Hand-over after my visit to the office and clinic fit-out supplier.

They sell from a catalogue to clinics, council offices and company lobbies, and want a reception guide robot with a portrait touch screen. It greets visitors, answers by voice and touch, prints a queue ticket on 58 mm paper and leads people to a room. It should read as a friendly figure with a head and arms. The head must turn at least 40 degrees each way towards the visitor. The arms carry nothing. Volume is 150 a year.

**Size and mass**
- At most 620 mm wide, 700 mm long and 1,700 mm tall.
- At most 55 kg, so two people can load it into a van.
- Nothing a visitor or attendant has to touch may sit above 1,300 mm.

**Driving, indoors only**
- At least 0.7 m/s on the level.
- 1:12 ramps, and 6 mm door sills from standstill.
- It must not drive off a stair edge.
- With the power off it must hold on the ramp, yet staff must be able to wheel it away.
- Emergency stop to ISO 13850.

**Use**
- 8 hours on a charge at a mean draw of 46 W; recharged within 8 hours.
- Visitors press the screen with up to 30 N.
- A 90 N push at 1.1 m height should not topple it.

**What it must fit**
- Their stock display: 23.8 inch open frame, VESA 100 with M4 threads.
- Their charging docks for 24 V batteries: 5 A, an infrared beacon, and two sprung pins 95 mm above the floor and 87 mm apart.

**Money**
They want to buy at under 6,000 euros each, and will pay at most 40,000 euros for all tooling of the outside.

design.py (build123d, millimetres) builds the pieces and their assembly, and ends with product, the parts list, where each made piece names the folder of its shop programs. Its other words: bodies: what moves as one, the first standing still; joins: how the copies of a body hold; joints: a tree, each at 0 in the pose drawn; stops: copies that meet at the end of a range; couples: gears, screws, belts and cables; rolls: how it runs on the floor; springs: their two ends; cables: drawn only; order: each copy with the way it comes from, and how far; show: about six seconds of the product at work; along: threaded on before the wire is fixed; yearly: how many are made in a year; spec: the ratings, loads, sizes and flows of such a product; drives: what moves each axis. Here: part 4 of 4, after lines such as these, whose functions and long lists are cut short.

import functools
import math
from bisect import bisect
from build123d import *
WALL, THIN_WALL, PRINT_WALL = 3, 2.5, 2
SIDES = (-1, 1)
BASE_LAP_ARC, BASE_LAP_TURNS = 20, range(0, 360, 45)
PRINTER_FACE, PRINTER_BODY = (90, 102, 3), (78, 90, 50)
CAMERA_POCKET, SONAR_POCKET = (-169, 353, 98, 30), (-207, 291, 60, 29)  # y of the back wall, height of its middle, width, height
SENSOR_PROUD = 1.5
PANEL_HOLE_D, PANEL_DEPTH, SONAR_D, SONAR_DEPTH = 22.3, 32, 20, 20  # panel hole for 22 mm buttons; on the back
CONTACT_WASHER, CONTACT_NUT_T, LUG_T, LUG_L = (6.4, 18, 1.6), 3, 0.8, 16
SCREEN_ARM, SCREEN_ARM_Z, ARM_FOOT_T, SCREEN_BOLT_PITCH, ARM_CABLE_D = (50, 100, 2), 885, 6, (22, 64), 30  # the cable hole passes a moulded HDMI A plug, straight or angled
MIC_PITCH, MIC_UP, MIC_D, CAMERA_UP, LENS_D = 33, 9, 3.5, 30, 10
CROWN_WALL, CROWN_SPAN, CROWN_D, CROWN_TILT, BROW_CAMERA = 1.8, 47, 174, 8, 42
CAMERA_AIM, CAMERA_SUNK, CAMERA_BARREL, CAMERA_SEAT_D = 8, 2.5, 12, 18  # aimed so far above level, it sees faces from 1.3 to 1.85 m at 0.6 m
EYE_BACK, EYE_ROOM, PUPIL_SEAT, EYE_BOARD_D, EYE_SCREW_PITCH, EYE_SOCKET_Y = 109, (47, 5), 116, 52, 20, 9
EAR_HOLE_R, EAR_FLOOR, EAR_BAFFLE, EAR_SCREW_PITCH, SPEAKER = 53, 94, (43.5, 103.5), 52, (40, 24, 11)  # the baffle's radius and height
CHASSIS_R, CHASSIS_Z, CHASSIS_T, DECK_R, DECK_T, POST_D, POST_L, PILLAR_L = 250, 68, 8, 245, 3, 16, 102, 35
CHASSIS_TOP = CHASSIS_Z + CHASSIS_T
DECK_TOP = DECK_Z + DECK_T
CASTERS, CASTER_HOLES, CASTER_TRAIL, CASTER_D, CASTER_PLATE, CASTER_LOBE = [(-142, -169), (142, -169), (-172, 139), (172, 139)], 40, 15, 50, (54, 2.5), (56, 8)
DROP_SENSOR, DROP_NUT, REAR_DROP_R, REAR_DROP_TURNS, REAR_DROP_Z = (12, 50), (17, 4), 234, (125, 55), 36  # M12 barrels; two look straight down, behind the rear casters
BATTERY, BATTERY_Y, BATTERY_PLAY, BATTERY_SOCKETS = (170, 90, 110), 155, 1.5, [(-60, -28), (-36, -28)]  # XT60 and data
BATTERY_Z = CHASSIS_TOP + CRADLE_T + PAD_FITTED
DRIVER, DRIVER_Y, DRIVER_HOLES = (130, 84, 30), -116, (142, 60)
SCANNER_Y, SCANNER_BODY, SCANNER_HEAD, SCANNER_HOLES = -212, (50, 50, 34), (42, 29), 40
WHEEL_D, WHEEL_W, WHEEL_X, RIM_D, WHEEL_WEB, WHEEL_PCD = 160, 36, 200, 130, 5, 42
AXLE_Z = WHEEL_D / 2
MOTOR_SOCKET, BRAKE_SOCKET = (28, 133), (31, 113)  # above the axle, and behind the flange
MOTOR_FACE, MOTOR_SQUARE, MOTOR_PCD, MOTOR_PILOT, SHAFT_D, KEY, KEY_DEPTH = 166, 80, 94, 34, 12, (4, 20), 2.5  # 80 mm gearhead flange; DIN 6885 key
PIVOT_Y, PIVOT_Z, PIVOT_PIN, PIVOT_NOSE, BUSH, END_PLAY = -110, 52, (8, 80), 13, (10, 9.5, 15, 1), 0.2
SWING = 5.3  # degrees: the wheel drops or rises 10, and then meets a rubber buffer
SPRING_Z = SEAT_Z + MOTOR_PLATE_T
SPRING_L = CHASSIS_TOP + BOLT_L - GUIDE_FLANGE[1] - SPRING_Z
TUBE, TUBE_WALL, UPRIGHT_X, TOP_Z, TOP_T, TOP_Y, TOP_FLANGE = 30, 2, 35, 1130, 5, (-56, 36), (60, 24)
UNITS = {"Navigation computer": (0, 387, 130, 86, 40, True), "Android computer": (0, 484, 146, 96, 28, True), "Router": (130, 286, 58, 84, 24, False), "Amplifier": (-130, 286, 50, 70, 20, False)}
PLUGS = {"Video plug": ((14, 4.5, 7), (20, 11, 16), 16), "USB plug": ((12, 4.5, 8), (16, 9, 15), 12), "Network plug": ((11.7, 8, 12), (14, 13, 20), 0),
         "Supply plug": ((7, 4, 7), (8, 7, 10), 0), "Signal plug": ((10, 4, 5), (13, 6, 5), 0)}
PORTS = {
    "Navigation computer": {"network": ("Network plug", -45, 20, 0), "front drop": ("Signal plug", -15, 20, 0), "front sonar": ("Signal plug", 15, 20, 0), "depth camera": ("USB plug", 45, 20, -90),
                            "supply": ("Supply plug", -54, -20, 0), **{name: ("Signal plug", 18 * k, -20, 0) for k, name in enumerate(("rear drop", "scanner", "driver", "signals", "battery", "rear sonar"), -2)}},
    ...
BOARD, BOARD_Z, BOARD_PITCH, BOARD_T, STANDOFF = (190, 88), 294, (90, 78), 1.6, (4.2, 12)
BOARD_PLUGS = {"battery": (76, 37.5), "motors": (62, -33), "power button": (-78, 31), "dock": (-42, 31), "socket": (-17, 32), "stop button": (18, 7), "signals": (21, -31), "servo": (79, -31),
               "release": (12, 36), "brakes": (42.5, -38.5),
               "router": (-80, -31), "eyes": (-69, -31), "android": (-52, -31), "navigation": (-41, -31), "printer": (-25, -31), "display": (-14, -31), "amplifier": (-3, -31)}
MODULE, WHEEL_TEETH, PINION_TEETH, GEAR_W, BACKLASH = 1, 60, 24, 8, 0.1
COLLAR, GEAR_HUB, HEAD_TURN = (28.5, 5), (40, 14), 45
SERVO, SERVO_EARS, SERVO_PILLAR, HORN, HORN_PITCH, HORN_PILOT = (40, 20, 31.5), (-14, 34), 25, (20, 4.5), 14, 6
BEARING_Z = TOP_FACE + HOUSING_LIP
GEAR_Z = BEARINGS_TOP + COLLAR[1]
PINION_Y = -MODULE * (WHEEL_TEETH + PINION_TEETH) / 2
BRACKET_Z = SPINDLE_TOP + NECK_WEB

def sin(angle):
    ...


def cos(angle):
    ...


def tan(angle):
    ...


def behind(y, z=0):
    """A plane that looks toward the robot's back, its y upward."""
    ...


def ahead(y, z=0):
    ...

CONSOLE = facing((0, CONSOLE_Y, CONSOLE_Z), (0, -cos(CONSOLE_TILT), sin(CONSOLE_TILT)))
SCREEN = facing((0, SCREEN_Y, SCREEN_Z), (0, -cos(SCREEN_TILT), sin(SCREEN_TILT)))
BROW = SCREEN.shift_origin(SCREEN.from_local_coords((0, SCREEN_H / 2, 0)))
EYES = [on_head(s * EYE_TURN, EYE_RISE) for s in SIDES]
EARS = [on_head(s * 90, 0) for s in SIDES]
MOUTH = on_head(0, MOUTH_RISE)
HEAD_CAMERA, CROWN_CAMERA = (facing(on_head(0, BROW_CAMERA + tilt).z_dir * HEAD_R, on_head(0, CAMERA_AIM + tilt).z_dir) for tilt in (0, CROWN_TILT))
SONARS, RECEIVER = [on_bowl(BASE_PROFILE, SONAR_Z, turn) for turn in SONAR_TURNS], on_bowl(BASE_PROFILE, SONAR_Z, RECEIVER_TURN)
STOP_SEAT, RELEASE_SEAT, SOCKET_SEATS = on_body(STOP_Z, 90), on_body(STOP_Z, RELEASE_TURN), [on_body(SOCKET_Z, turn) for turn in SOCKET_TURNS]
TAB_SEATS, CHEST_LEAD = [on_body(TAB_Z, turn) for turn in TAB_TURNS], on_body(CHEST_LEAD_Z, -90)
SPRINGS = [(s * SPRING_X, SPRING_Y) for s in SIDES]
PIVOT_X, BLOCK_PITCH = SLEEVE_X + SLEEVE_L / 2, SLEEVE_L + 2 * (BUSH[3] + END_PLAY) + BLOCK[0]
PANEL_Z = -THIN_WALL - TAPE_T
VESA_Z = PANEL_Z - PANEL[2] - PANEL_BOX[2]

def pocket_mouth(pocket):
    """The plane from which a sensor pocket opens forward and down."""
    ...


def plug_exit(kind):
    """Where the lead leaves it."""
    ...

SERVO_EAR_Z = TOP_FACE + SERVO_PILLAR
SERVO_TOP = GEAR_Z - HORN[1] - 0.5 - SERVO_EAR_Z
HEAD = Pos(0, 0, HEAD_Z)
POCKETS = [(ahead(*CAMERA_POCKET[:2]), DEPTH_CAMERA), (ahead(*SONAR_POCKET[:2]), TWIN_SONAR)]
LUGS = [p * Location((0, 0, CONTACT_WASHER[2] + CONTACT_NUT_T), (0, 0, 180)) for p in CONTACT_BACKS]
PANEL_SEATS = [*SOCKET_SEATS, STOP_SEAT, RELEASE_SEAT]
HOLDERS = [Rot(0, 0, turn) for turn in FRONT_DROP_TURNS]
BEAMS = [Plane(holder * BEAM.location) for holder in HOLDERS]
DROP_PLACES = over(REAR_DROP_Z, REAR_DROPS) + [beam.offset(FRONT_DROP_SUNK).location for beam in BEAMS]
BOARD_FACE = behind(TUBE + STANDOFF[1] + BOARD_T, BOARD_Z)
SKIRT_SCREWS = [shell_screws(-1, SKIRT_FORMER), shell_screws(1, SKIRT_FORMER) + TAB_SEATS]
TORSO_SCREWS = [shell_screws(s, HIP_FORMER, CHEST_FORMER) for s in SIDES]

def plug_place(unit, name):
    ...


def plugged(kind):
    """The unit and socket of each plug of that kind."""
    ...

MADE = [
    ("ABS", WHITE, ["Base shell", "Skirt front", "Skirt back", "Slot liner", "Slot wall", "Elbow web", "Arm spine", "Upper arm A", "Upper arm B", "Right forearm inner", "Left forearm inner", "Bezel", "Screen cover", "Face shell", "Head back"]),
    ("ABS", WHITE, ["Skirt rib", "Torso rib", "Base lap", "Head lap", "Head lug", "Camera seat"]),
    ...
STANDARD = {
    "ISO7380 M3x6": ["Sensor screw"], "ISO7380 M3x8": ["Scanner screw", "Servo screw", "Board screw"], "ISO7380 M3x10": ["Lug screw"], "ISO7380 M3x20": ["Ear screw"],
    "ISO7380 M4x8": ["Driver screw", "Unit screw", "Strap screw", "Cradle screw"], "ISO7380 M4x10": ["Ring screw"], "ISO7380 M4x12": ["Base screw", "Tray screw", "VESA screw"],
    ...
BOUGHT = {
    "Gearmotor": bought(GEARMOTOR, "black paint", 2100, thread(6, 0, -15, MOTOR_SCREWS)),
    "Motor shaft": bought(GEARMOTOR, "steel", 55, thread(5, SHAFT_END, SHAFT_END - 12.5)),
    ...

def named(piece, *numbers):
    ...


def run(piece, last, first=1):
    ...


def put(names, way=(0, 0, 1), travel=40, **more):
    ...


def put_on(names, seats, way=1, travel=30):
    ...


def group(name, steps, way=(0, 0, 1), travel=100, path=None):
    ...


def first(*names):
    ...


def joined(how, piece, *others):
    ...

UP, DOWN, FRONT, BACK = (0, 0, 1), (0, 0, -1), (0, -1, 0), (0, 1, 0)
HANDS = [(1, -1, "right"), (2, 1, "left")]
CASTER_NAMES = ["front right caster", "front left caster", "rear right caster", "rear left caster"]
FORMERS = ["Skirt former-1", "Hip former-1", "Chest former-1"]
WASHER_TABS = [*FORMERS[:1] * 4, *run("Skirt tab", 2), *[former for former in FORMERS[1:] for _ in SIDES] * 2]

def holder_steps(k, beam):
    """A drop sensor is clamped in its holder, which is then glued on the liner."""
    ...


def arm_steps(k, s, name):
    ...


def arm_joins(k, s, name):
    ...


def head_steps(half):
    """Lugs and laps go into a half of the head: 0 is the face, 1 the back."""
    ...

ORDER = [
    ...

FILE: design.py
    *group("tray", [first("Tray-1"), put(run("Clinch nut", 14, 7) + run("Standoff", 6), FRONT), put([name + "-1" for name in UNITS], BACK), put(run("Unit screw", 8), BACK),
                    put("Power board-1", BACK), put(run("Board screw", 6), BACK)], BACK, 40), put(run("Tray screw", 4), BACK),
    # The skirt's front goes on in one move, with its five leads already plugged in; they are led round the tray's edge, and it is screwed from the open back
    *group("skirt front", [
        first("Skirt front-1"), put("Front hip lap-1", BACK), put(run("Skirt rib", 2), BACK), put("Sonar pocket-1", -pocket_mouth(SONAR_POCKET).z_dir, 50), put("Camera pocket-1", -pocket_mouth(CAMERA_POCKET).z_dir, 50),
        put("Camera rim-1", pocket_mouth(CAMERA_POCKET).z_dir, 50), put(["Depth camera-1", "Front sonar-1"], FRONT, 60), put(run("Sensor screw", 4), BACK),
        *group("slot liner", [first("Slot liner-1"), *(step for k, beam in enumerate(BEAMS, 1) for step in holder_steps(k, beam))], DOWN, 60),
        put("Slot wall-1", DOWN), put(run("Insert", 2), BACK), put("Printer-1", CONSOLE.z_dir, 60)], (0, -cos(9), sin(9)), 300),
    put(run("Liner screw", 2), BACK, 45), *put_on(run("Skirt screw", 2), SKIRT_SCREWS[0]),
    *arm_steps(*HANDS[0]), *arm_steps(*HANDS[1]),
    # The upper bearing goes on the spindle first; the spindle then enters the lower one, whose inner ring stands on a tube through the housing's lip
    *group("neck", [
        first("Neck housing-1"), put(["Bearing outer ring-1", "Bearing inner ring-1"]), put("Bore circlip-1"), put("Bearing spacer-1"), put("Stop pin-1"),
        *group("spindle", [first("Spindle-1"), put("Key-3", (1, 0, 0), 10), put("Neck wheel-1", DOWN, 70), put("Spindle collar-1", DOWN, 50), put(["Bearing outer ring-2", "Bearing inner ring-2"], DOWN)], UP, 50),
        put("Shaft circlip-1", DOWN)]), put(run("Housing screw", 3), DOWN, 15),
    put(run("Servo pillar", 2)), put(["Servo-1", "Servo horn-1"], FRONT), put(run("Servo screw", 2)), put("Neck pinion-1"), put(run("Pinion screw", 2)),
    put("Neck sleeve-1", UP, 70), *group("head bracket", [first("Head bracket-1"), put(run("Ear nut", 6), -EARS[0].z_dir), put(run("Ear nut", 12, 7), -EARS[1].z_dir)], UP, 40), put(run("Head screw", 4)),
    *group("face", [
        first("Face shell-1"), *head_steps(0),
        *(step for k, eye in enumerate(EYES, 1) for step in (put(f"Eye light-{k}", -eye.z_dir, 15), put(f"Pupil-{k}", eye.z_dir), put(f"Eye board-{k}", -eye.z_dir, 15), put(named("Eye screw", 2 * k - 1, 2 * k), -eye.z_dir, 15))),
        put("Mouth-1", -MOUTH.z_dir, 15), put("Crown-1", (0, -sin(CROWN_TILT), cos(CROWN_TILT)), 50), put("Camera seat-1", -HEAD_CAMERA.z_dir, 20), put("Camera-2", -HEAD_CAMERA.z_dir, 20)], FRONT, 160),
    *put_on(run("Lug screw", 4), [ear for ear in EARS for _ in SIDES]),
    *group("head back", [first("Head back-1"), *head_steps(1)], path=[[0, 35, -30], [0, 130, 0]]), *put_on(run("Lug screw", 8, 5), [ear for ear in EARS for _ in SIDES]),
    *(step for k, ear in enumerate(EARS, 1) for step in (put(f"Ear ring-{k}", ear.z_dir), put(f"Speaker-{k}", ear.z_dir), put(named("Ear screw", 2 * k - 1, 2 * k), ear.z_dir), put(f"Ear disc-{k}", ear.z_dir))),
    {"put": run("Cable tie", 6), "in_place": "tied"},
    # The covers go on last, and come off with head and arms in place
    *group("torso front", [first("Torso front-1"), put(run("Torso rib", 2), BACK), *group("chest hood", [first("Chest hood-1"), put("Microphone array-1", -SCREEN.z_dir, 15), put("Camera-1", -SCREEN.z_dir, 15)], UP, 130)], FRONT, 300),
    *put_on(run("Torso screw", 4), TORSO_SCREWS[0]),
    # The screen's three leads go straight end first through arm and cover, and are plugged into the display before these are screwed on.
    # As the screen is offered up, their other ends go through the cross plate, the video plug first; the split grommet then closes round them
    *group("screen", [
        first("Bezel-1"), put("Screen tape-1", -SCREEN.z_dir), put(["Touch glass-1", "Display-1"], -SCREEN.z_dir), put("Screen cover-1", -SCREEN.z_dir),
        *group("screen arm", [first("Screen arm-1"), put("Screen arm foot-1", BACK), put("VESA plate-1", SCREEN.z_dir)], -SCREEN.z_dir), put(run("VESA screw", 4), -SCREEN.z_dir)], FRONT, 300),
    put(run("Screen bolt", 4), BACK), put("Arm grommet-1", BACK),
    # The torso's back is held 200 behind its seat while its two buttons are plugged in; their leads then sink into their loops
    *group("torso back", [first("Torso back-1"), put("Nape collar-1"), put("Back hip lap-1", FRONT), put(run("Torso rib", 4, 3), FRONT), put(run("Seam pin", 12, 7), FRONT),
                          put("Stop button-1", STOP_SEAT.z_dir), put("Panel nut-3", -STOP_SEAT.z_dir), put("Release button-1", RELEASE_SEAT.z_dir), put("Panel nut-4", -RELEASE_SEAT.z_dir)], BACK, 200),
    *put_on(run("Torso screw", 8, 5), TORSO_SCREWS[1]),
    put([copy for kind in PLUGS for copy in run(kind, len(plugged(kind)))], BACK, 20),
    # The battery goes in last, and is changed at the service hatch with the robot on its wheels
    {"put": ["Battery-1"], "path": [[0, 0, 145], [0, 200, 0]]}, put("Battery strap-1"), put(run("Strap screw", 2)),
    *group("skirt back", [first("Skirt back-1"), put(run("Skirt rib", 4, 3), FRONT), put(run("Seam pin", 6), FRONT),
                          *put_on(["Power button-1", "Charge socket-1"], SOCKET_SEATS, 1, 40), *put_on(run("Panel nut", 2), SOCKET_SEATS, -1)], BACK, 300),
    *put_on(run("Skirt screw", 6, 3), SKIRT_SCREWS[1]),
]

JOINS = [
    # MIG fillet welds
    *(join for k in (1, 2) for join in joined("weld", f"Upright-{k}", "Column foot-1", "Cross plate-1", "Shoulder plate-1", *FORMERS)),
    *joined("weld", "Screen arm-1", "Screen arm foot-1", "VESA plate-1"), *(join for k in (1, 2) for join in joined("weld", f"Motor plate-{k}", f"Pivot sleeve-{k}", f"Spring seat-{k}")),
    # Each bush is also shut in by its flange, between sleeve and block
    *([f"Pivot bush-{n}", f"Pivot sleeve-{(n + 1) // 2}", "press"] for n in range(1, 5)),
    *joined("press", "Deck-1", *run("Foot nut", 4), *run("Clinch nut", 6)), *joined("press", "Tray-1", *run("Clinch nut", 14, 7), *run("Standoff", 6)),
    *joined("press", "Head bracket-1", *run("Ear nut", 12)), *joined("press", "Slot wall-1", *run("Insert", 2)),
    *(join for k in (1, 2) for join in joined("crimp", f"Upright-{k}", *run("Rivet nut", 2 * k, 2 * k - 1)) + joined("tie", f"Upright-{k}", *run("Cable tie", 3 * k, 3 * k - 2))),
    # These are push fits, not tight ones; the slot's roof holds the pin, and lip, spacer, collar and circlips hold the bearings
    # The upper bearing floats: its outer ring slides in the bore, and its balls hold it to the inner ring
    *joined("press", "Neck housing-1", "Stop pin-1", "Bearing outer ring-1"), *joined("press", "Spindle-1", *run("Bearing inner ring", 2)),
    *joined("snap", "Base shell-1", *run("Rear sonar", 4), "Dock receiver-1"), ["Skirt front-1", "Printer-1", "snap"], *([f"Ear ring-{k}", f"Ear disc-{k}", "snap"] for k in (1, 2)),
    # Each plug is pushed into its socket, and each bump buffer grips its screw
    *([f"{unit}-1", f"{kind}-{k}", "press"] for kind in PLUGS for k, (unit, _) in enumerate(plugged(kind), 1)), *([f"Shoulder screw-{k}", f"Bump buffer-{k}", "press"] for k in (1, 2)),
    # Solvent cement between ABS pieces, acrylic adhesive elsewhere
    *arm_joins(*HANDS[0]), *arm_joins(*HANDS[1]),
    *joined("glue", "Skirt front-1", "Slot liner-1", "Camera pocket-1", "Sonar pocket-1"), *joined("glue", "Camera pocket-1", "Camera rim-1"), *joined("glue", "Slot liner-1", "Slot wall-1", *run("Sensor holder", len(HOLDERS))),
    *joined("glue", "Base ring-1", *run("Base lap", len(BASE_LAP_TURNS))), ["Skirt front-1", "Front hip lap-1", "glue"], *joined("glue", "Torso back-1", "Back hip lap-1", "Nape collar-1"),
    *([f"{shell} {half}-1", f"{shell} rib-{k}", "glue"] for shell in ("Skirt", "Torso") for k, half in enumerate(("front", "front", "back", "back"), 1)),
    *(join for n, rib in enumerate(named("Skirt rib", 3, 4) + named("Torso rib", 3, 4), 1) for join in joined("glue", rib, *run("Seam pin", 3 * n, 3 * n - 2))),
    *([shell, f"{piece}-{k}", "glue"] for k, shell in enumerate(["Face shell-1"] * 2 + ["Head back-1"] * 2, 1) for piece in ("Head lug", "Head lap")),
    *joined("glue", "Chest hood-1", "Torso front-1", "Camera-1"), *joined("glue", "Face shell-1", "Eye light-1", "Eye light-2", "Mouth-1", "Camera seat-1", "Crown-1"), *joined("glue", "Camera seat-1", "Camera-2"),
    *(join for k in (1, 2) for join in ([f"Eye light-{k}", f"Pupil-{k}", "glue"], [f"Ear ring-{k}", f"Speaker-{k}", "glue"])),
    # Self-adhesive pieces
    *joined("glue", "Screen tape-1", "Bezel-1", "Touch glass-1"), ["Chest hood-1", "Microphone array-1", "glue"], ["Battery cradle-1", "Battery pad-1", "glue"],
    *joined("glue", "Chassis-1", *run("Buffer", 2)), *([tab, f"Shell washer-{n}", "glue"] for n, tab in enumerate(WASHER_TABS, 1)),
]

BODIES = {
    "frame": ["Chassis-1"],
    **{name + " swing": [*(f"{p}-{k}" for p in ("Motor plate", "Pivot sleeve", "Spring seat", "Gearmotor")), *named("Pivot bush", 2 * k - 1, 2 * k), *run("Motor screw", 4 * k, 4 * k - 3)] for k, s, name in HANDS},
    **{name + " wheel": [*(f"{p}-{k}" for p in ("Motor shaft", "Key", "Wheel hub", "Hub washer", "Lock washer", "Hub screw", "Wheel", "Tyre")), *run("Wheel screw", 4 * k, 4 * k - 3)] for k, s, name in HANDS},
    **{name + " fork": [f"Caster fork-{k}"] for k, name in enumerate(CASTER_NAMES, 1)},
    **{name + " wheel": [f"Caster wheel-{k}"] for k, name in enumerate(CASTER_NAMES, 1)},
    "head": [*(p + "-1" for p in ("Spindle", "Spindle collar", "Bearing spacer", "Shaft circlip", "Neck wheel", "Neck sleeve", "Head bracket", "Face shell", "Head back", "Crown", "Mouth", "Camera seat")), "Key-3", "Camera-2",
             *(c for p in ("Bearing inner ring", "Eye light", "Pupil", "Eye board", "Ear ring", "Speaker", "Ear disc") for c in run(p, 2)),
             *(c for p in ("Head screw", "Eye screw", "Ear screw", "Head lug", "Head lap") for c in run(p, 4)), *run("Lug screw", 8), *run("Ear nut", 12)],
    "neck pinion": ["Servo horn-1", "Neck pinion-1", *run("Pinion screw", 2)],
}


def hinge(name, base, moves, at, axis, **more):
    return {"name": name, "type": "hinge", "on": base, "moves": moves, "at": list(at), "axis": list(axis), **more}


JOINTS = [
    # Below 0 a drive wheel drops into a hollow of the floor, 6.4 of its 10 at the foot of a 1:12 ramp; on a level floor it stands at 0.
    # Each tyre bears 69 N at rest, and the casters the other 326 N. They lift at 46 N m to a side (42 N at the shoulder), 47 backward and 43 ahead, where the hardest stop makes 30.
    *(hinge(name + " suspension", "frame", name + " swing", (s * PIVOT_X, PIVOT_Y, PIVOT_Z), (1, 0, 0), range=[-SWING, SWING]) for k, s, name in HANDS),
    *(hinge(name + " wheel", name + " swing", name + " wheel", (s * WHEEL_X, 0, AXLE_Z), (1, 0, 0)) for k, s, name in HANDS),
    *(hinge(name + " swivel", "frame", name + " fork", (x, y, CHASSIS_Z), UP) for name, (x, y) in zip(CASTER_NAMES, CASTERS)),
    *(hinge(name + " wheel", name + " fork", name + " wheel", (x, y + CASTER_TRAIL, CASTER_D / 2), (1, 0, 0)) for name, (x, y) in zip(CASTER_NAMES, CASTERS)),
    hinge("head yaw", "frame", "head", (0, 0, BEARING_Z), UP, range=[-HEAD_TURN, HEAD_TURN]),
    hinge("neck pinion", "frame", "neck pinion", (0, PINION_Y, GEAR_Z), UP),
]


def cable(d, *way, finish="black rubber"):
    """A cable along corner points, each rounded; the points after a body's name move with that body."""
    body, points, through = "frame", [], []
    for item in way:
        body, points = (item, points) if isinstance(item, str) else (body, [*points, (body, Vector(item))])
    ways = [(b - a).normalized() for (_, a), (_, b) in zip(points, points[1:])]
    for (body, at), come, go in zip(points, [ways[0], *ways], [*ways, ways[-1]]):
        reach = CABLE_BEND * d * tan(come.get_angle(go) / 2)
        through += [[body, list(at - come * reach), list(come)], [body, list(at + go * reach), list(go)]][:2 if reach > 0.01 else 1]
    return {"d": d, "finish": finish, "through": through}


def socket(face, x=0, y=0, lead=20):
    """The point where a plug sits on a face, and the point where its cable first turns."""
    return [face.from_local_coords((x, y, z)) for z in (0, lead)]


def from_board(name, lead, dx=0):
    x, y = BOARD_PLUGS[name]
    return socket(BOARD_FACE, x + dx, y, lead)


def to_unit(unit, name, lead):
    return socket(Plane(plug_place(unit, name) * plug_exit(PORTS[unit][name][0]).location), lead=lead)[::-1]


def to_driver(x, lead):
    return socket(Plane((0, DRIVER_Y, CHASSIS_TOP + DRIVER[2] + 6)), x, DRIVER[1] / 2 - 10, lead)[::-1]


def rising(x, y, *heights):
    return [(x, y, z) for z in heights]


def round_the_tray(x, z):
    """Backward past the tray's edge."""
    return [(x, -25, z), (x, 60, z)]


def down_the_neck(x, y, lane):
    return [(x, y, BRACKET_Z + 45), "frame", (x, y, TOP_Z - 15), (*lane, TOP_Z - 90)]


def down_the_chest(x):
    return [(x, -70, TOP_Z - 25), *rising(x, -17, TOP_Z - 35, TOP_Z - 120), (x, 11, TOP_Z - 165)]


def down_to_android(x, y, z, name, lead=16):
    """Down between the uprights, back over the skirt former at that height, and down into a plug of the Android computer."""
    turn, plug = to_unit(ANDROID, name, lead)
    return [(x, y, z), (x, turn.Y, z), turn, plug]


def under_the_tray(x, y, z, back):
    """Down between the uprights, and back under the tray at that height."""
    return [(x, y, z), (x, back, z)]


def from_motor(side, place, height):
    """Up from a socket on a gearmotor, to that height."""
    up, back = place
    return rising(side * (MOTOR_FACE - back), 0, AXLE_Z + up + 6, height)


def in_head(plane, r):
    return -Plane(HEAD * plane.offset(r).location)


CABLE_BEND, UNDER_DECK, LOOP_TOP, LOOP_BOTTOM = 3.3, 152, 1084, 970
NAVIGATION, ANDROID = "Navigation computer", "Android computer"
BATTERY_TOP = Plane((0, BATTERY_Y, BATTERY_Z + BATTERY[2] + 6))
DISPLAY_SOCKET, PRINTER_SOCKET = -SCREEN.offset(VESA_Z - 2), -CONSOLE.offset(-PRINTER_BODY[2] - 3)
SERVO_SOCKET = ahead(PINION_Y - SERVO[1] / 2 - 2, SERVO_EAR_Z + SERVO_TOP - SERVO[2] + 7)
SENSOR_SOCKETS = [-back.offset(SENSOR_PROUD - sensor[2]) for back, sensor in POCKETS]
REAR_SOCKETS = [-seat.offset(-SONAR_DEPTH) for seat in (*SONARS[:2], RECEIVER, *SONARS[2:])]
DROP_SOCKETS = [Plane(place).offset(DROP_SENSOR[1]) for place in DROP_PLACES]
LUG_ENDS = [Plane(lug * Plane.YZ.offset(LUG_L).location) for lug in LUGS]
PANEL_SOCKETS = [-seat.offset(-PANEL_DEPTH) for seat in PANEL_SEATS]
EYE_SOCKETS = [in_head(eye, EYE_BACK - BOARD_T) for eye in EYES]
SPEAKER_SOCKETS = [in_head(ear, EAR_BAFFLE[1] + 3 - SPEAKER[2]) for ear in EARS]
RED, YELLOW = "#c0281e rubber", "#e0c020 rubber"

CABLES = [
    # Battery, motors and charging; the leads to the ring and to the service hatch hang in a loop, so that these can be drawn off before they are unplugged
    cable(7, *socket(BATTERY_TOP, *BATTERY_SOCKETS[0], 30), *from_board("battery", 77)[::-1], finish=RED),
    cable(7, *from_board("motors", 48), *rising(-5, 58, 226, UNDER_DECK), *to_driver(-12, 40), finish=RED),
    *(cable(7, name + " swing", *from_motor(s, MOTOR_SOCKET, UNDER_DECK + 10), "frame", *to_driver(s * 45, 50)) for k, s, name in HANDS),
    *(cable(3, name + " swing", *from_motor(s, BRAKE_SOCKET, 140), "frame", *rising(*lane, 140, 190), (lane[0] - 8, 70 + 3 * s, 200), (-42 + 3 * s, 66 + 3 * s, 200), *from_board("brakes", 20 + 2 * s, -2.5 * s)[::-1])
      for (k, s, name), lane in zip(HANDS, ((3, 62), (7, 57)))),
    cable(3, *socket(LUG_ENDS[0], 0, 2.2, 14), (150, 200, 100), (205, 120, 100), *rising(116, 115, 135, 229), *from_board("dock", 27, -2)[::-1], finish=RED),
    cable(3, *socket(LUG_ENDS[1], 0, 2.2, 14), (30, 243, 106), (148, 196, 106), (195, 124, 106), *rising(114, 122, 140, 238), *from_board("dock", 36, 2)[::-1]),
    cable(5, *socket(PANEL_SOCKETS[0], lead=22), (75, 190, 240), (100, 130, 250), *from_board("power button", 50)[::-1]),
    cable(5, *socket(PANEL_SOCKETS[1], lead=22), (-10, 152, 237), (30, 112, 247), *from_board("socket", 52)[::-1]),
    # The leads of the stop and release buttons come up through the chest former, and hang behind it in a service loop: the torso's back comes 280 off before they are taut
    cable(3, *socket(PANEL_SOCKETS[2], lead=19), (-7, 49, LOOP_TOP - 16), (-12, 38, LOOP_BOTTOM), (12, 38, LOOP_BOTTOM), (7, 49, LOOP_TOP), (13.5, 23, LOOP_TOP),
          *under_the_tray(13.5, 23, 219, 70), *from_board("stop button", 32)[::-1], finish=YELLOW),

    cable(3, *socket(PANEL_SOCKETS[3], lead=14), (-64, 17, LOOP_BOTTOM + 15), (-52, 36, LOOP_BOTTOM + 15), (-57, 49, LOOP_TOP), (-18, 42, LOOP_TOP), (-18, 19, LOOP_TOP),
          *under_the_tray(-18, 19, 213, 84), *from_board("release", 37)[::-1]),
    # 12 V and 5 V
    cable(4, *from_board("navigation", 36), *to_unit(NAVIGATION, "supply", 16)),
    cable(4, *from_board("android", 22), (75, 66, 335), (72, 88, 425), *to_unit(ANDROID, "supply", 38)),
    cable(4, *from_board("amplifier", 42), (-60, 95, 240), *to_unit("Amplifier", "supply", 20)),
    cable(3, *from_board("router", 32), *to_unit("Router", "supply", 14)),
    cable(4, *from_board("printer", 42), (93, 104, 344), *round_the_tray(104, 405)[::-1], (70, -70, 330), *socket(PRINTER_SOCKET, 8)[::-1]),
    cable(4, *from_board("display", 42), *under_the_tray(5, 20, 202, 91)[::-1], (5, 20, SCREEN_ARM_Z), (5, -162, SCREEN_ARM_Z + 4), *socket(DISPLAY_SOCKET, 5)[::-1]),
    cable(3, *socket(SERVO_SOCKET, sum(SERVO_EARS) / 2 - 2, lead=16), *down_the_chest(13.5)[:-1], (18, 5.5, TOP_Z - 170), *under_the_tray(18, 5.5, 210, 83), (-70, 91, 207), *from_board("servo", 19)[::-1], finish=RED),
    cable(3, "head", *socket(EYE_SOCKETS[0], 0, EYE_SOCKET_Y, 30), *down_the_neck(3, -3, (13.5, 16)), *under_the_tray(13.5, 16, 213, 63), *from_board("eyes", 30)[::-1]),
    cable(3, "head", *socket(EYE_SOCKETS[0], 0, -EYE_SOCKET_Y), *socket(EYE_SOCKETS[1], 0, -EYE_SOCKET_Y)[::-1]),
    # Navigation
    cable(4, *from_board("signals", 44), *to_unit(NAVIGATION, "signals", 18)),
    cable(3, *socket(BATTERY_TOP, *BATTERY_SOCKETS[1], 30), *to_unit(NAVIGATION, "battery", 14)),
    cable(4, *to_driver(12, 40)[::-1], *rising(0, 49, UNDER_DECK, 222), (2, 97, 240), *to_unit(NAVIGATION, "driver", 21)),
    cable(5, *socket(behind(SCANNER_Y + SCANNER_BODY[1] / 2 + 6, DECK_TOP + 15), -14), (14, 103, DECK_TOP + 15), (36, 100, 240), *to_unit(NAVIGATION, "scanner", 33)),
    cable(4, *socket(SENSOR_SOCKETS[0]), (-70, -90, 300), (-104, -25, 405), (-104, 83, 405), *to_unit(NAVIGATION, "depth camera", 0)[1:]),
    cable(3, *socket(SENSOR_SOCKETS[1]), (-110, -90, 280), (-112, -25, 412), (-108, 88, 412), (-60, 100, 410), *to_unit(NAVIGATION, "front sonar", 22)),
    *(cable(3, *socket(a, 4, lead=12), *socket(b, -4, lead=12)[::-1]) for a, b in zip(REAR_SOCKETS, REAR_SOCKETS[1:])),
    cable(3, *socket(REAR_SOCKETS[-1], 4, lead=15), *rising(-115, 122, UNDER_DECK, 230), *to_unit(NAVIGATION, "rear sonar", 22)),
    cable(3, *socket(DROP_SOCKETS[0], 2.5, lead=35), (-100, 208, 121), (100, 208, 121), *socket(DROP_SOCKETS[1], -2.5, lead=35)[::-1]),
    cable(3, *socket(DROP_SOCKETS[1], 2.5, lead=45), *rising(107, 118, 140, 225), (50, 100, 290), *to_unit(NAVIGATION, "rear drop", 29)),
    *(cable(3, *socket(a, 2.5, lead=15), *socket(b, -2.5, lead=15)[::-1]) for a, b in zip(DROP_SOCKETS[2:], DROP_SOCKETS[3:])),
    cable(3, *socket(DROP_SOCKETS[-1], 2.5, lead=15), (112, -25, 412), (112, 70, 412), (70, 104, 388), *to_unit(NAVIGATION, "front drop", 26)),
    cable(4, *to_unit("Router", "navigation", 36)[::-1], *to_unit(NAVIGATION, "network", 18)),
    # Screen, sound, sight and head
    cable(4, *to_unit("Router", "android", 16)[::-1], (84, 88, 430), *to_unit(ANDROID, "network", 16)),
    cable(3, *to_unit("Amplifier", "sound", 20)[::-1], (-85, 68, 400), *to_unit(ANDROID, "sound", 16)),
    cable(4, *socket(PRINTER_SOCKET, -8), (50, -55, 340), (104, -25, 425), (98, 71, 456), *to_unit(ANDROID, "printer", 0)[1:]),
    cable(7, *socket(DISPLAY_SOCKET, -3), (-3, -163, SCREEN_ARM_Z - 5), (-3, 18, SCREEN_ARM_Z), *down_to_android(-3, 18, 580, "video")),
    cable(3, *socket(DISPLAY_SOCKET, -3, 5.5), (-3, -163, SCREEN_ARM_Z - 12), (0, 8, SCREEN_ARM_Z - 5.5), (-5, 8, 560), (-18, 52, 560), *to_unit(ANDROID, "touch", 20)),
    cable(3, *socket(-BROW.offset(-CAMERA_BARREL - 4), 0, -CAMERA_UP, 8), *socket(CHEST_LEAD.offset(-20), -3, 0, 26)[::-1], *down_the_chest(-9.5), *down_to_android(-9.5, 11, 574, "chest camera")),
    cable(3, *socket(-BROW.offset(-PRINT_WALL - 7), 20, -MIC_UP, 12), *socket(CHEST_LEAD.offset(-20), 3, 0, 32)[::-1], *down_the_chest(9.5), *down_to_android(9.5, 11, 577, "microphones")),
    cable(3, *socket(SERVO_SOCKET, sum(SERVO_EARS) / 2 + 2, lead=16), *down_the_chest(17.5), *down_to_android(17.5, 11, 570, "servo", 12)),
    cable(3, "head", *socket(in_head(HEAD_CAMERA, -CAMERA_SUNK - CAMERA_BARREL - 4), lead=24), *down_the_neck(3, 3, (18, 19)), *down_to_android(18, 19, 612, "head camera")),
    *(cable(3, "head", *socket(face, lead=73), *down_the_neck(-3, y, (-14, 20 + y)), (-14, 20 + y, 590 + y), (-14, 50, 590 + y), *rising(-82, 44 + y, 572 + y, 428), (-135 + 2 * y, 60 + 2 * y, 350),
            *to_unit("Amplifier", name + " speaker", 24 + 2 * y)) for face, y, (k, s, name) in zip(SPEAKER_SOCKETS, (-3, 3), HANDS)),
]

product = {
    "name": "Reception guide robot with screen",
    "yearly": 150,
    "pieces": {
        **{name: {"folder": name.lower().replace(" ", "_"), "material": material, "finish": finish} for material, finish, names in MADE for name in names},
        **{name: {"bought": size} for size, names in STANDARD.items() for name in names},
        **BOUGHT,
    },
    "bodies": BODIES,
    "joins": JOINS,
    "joints": JOINTS,
    "stops": [{"joint": name + " suspension", "at": at, "between": [f"Spring seat-{k}", f"{piece}-{k}"]} for k, s, name in HANDS for at, piece in ((-SWING, "Buffer"), (SWING, "Bump buffer"))],
    "couples": [{"follows": "neck pinion", "drive": "head yaw", "ratio": -WHEEL_TEETH / PINION_TEETH, "between": ["Neck pinion-1", "Neck wheel-1"]}],
    "springs": [{"copy": f"Spring-{k}", "from": [("left" if x > 0 else "right") + " swing", [x, y, SPRING_Z]], "to": ["frame", [x, y, SPRING_Z + SPRING_L]]} for k, (x, y) in enumerate(SPRINGS, 1)],
    "rolls": {"along": FRONT, "wheels": [*([name + " wheel", f"Tyre-{k}"] for k, s, name in HANDS), *([name + " wheel", f"Caster wheel-{k}"] for k, name in enumerate(CASTER_NAMES, 1))]},
    # Wheels: 0.191 N m x 30 x 0.85 at 100 rpm, 0.84 m/s; the motor driver is set to hold them to 84 rpm, 0.7 m/s. Head: 0.6 N m x 2.5 x 0.9
    "drives": [*({"joint": name + " wheel", "by": [f"Gearmotor-{k}", f"Motor shaft-{k}"], "rated": 4.8, "peak": 9.6, "speed": 504, "brake": True} for k, s, name in HANDS),
               {"joint": "head yaw", "by": ["Servo-1", "Servo horn-1"], "rated": 1.35, "peak": 4, "speed": 60}],
    # 24 V: battery, 20 Ah, on an XT60 and through the 15 A fuse F1 of the power board. Its gauge and thermistor report to the navigation computer on a lead of their own.
    #   Dock contacts and charge socket feed it through 10 A diodes. Of the charger's 5 A the robot draws 1.5 A itself, so it fills in 6.5 hours while switched on.
    # 24 V drives: relays K2 and K1, 30 A each and in series; an XT30 and 2.5 mm2 to the motor driver, 16 A peak. The power button and the stop button feed K3, and K3 feeds both their coils.
    #   K3 pulls in only at a reset pulse of the navigation computer, and then holds itself; the stop button or a live charge socket drops all three.
    #   The 22 ohms and the polyfuse that charge the driver lie behind K3's second contact, so with any one relay stuck the stop still cuts the drives off.
    #   The computer reads dock, socket, stop loop and the rails before and behind K1. It resets only if both rails are dead (K2 and K3 had opened),
    #   closes K1 only if the drives' rail is still dead (K1 had opened), and closes K2 once that rail has charged.
    #   Each wheel motor: one channel of the driver, 8 A peak; one lead for its phases, Hall sensors and encoder. No fans.
    #   Neck servo: converter U4, 12 V 2 A, behind the same relays (1.2 A peak), so the stop button halts the head too.
    # 24 V brakes: 4 W each, on a lead of their own, through K3 and a transistor that the computer works. Stopped, off or flat, their springs close them with 6 N m a wheel.
    #   While the release button is held they lift, fed from battery or charger through a polyfuse ahead of the power button; the motors are cut off, and it rolls with about 30 N.
    # 24 V control: the 4 A fuse F2, the power button, then a low-voltage switch that opens at a tenth of the charge and so keeps 48 Wh for the brakes; it feeds the coils and three converters. Each voltage and duty has a plug family of its own.
    # 12 V A: converter U2, 3 A: navigation computer (0.6 A, and 0.5 A on to its sensors), Android computer (0.5 A with its cameras).
    # 12 V B: converter U3, 3 A: display (1.3 A), amplifier (0.5 A peak), printer (1 A peak).
    # 5 V: converter U1, 3 A: router (0.3 A), both eye boards (0.15 A).
    # Navigation computer: motor driver (CAN), power board, battery, scanner, depth camera, front sonar, router, and three RS-485 chains: four rear sonars with the dock receiver,
    #   four drop sensors in front and two behind. The sensors take their supply from its ports.
    # Android computer: display and touch, printer, two cameras, microphones (USB), neck servo with its encoder (serial bus), amplifier, router.
    # Amplifier: both loudspeakers. The four leads to the head twist in the spindle's bore.
    # Each cable is a sheath with all its cores, but for the two single wires of the dock; plugs are drawn at the four units on the tray, and elsewhere left out
    "cables": CABLES,
    "order": ORDER,
    "show": [{"light": True, "seconds": 0.5}, {"move": {"head yaw": -HEAD_TURN}, "seconds": 1}, {"move": {"head yaw": HEAD_TURN}, "seconds": 1.5},
             {"move": {"head yaw": 0, "roll": 700}, "seconds": 2}, {"move": {"head yaw": -30}, "seconds": 1}],
    # Mean draw: 35 W of screen, computers and sensors, 3 W lost in the converters, 8 W for drives and brakes that work a quarter of the time; 8 hours take 368 of the 432 Wh that the pack gives above the brakes' reserve
    "spec": {"size": [555, None, 1500], "grams": 47300, "volts": 24, "watts": 46, "run_hours": 8, "mates": [["VESA plate-1", "VESA 100"]],
             "loads": [{"on": "Touch glass-1", "newtons": 30, "way": list(-SCREEN.z_dir), "at": list(SCREEN.from_local_coords((0, 200, PANEL_Z)))}]},
}
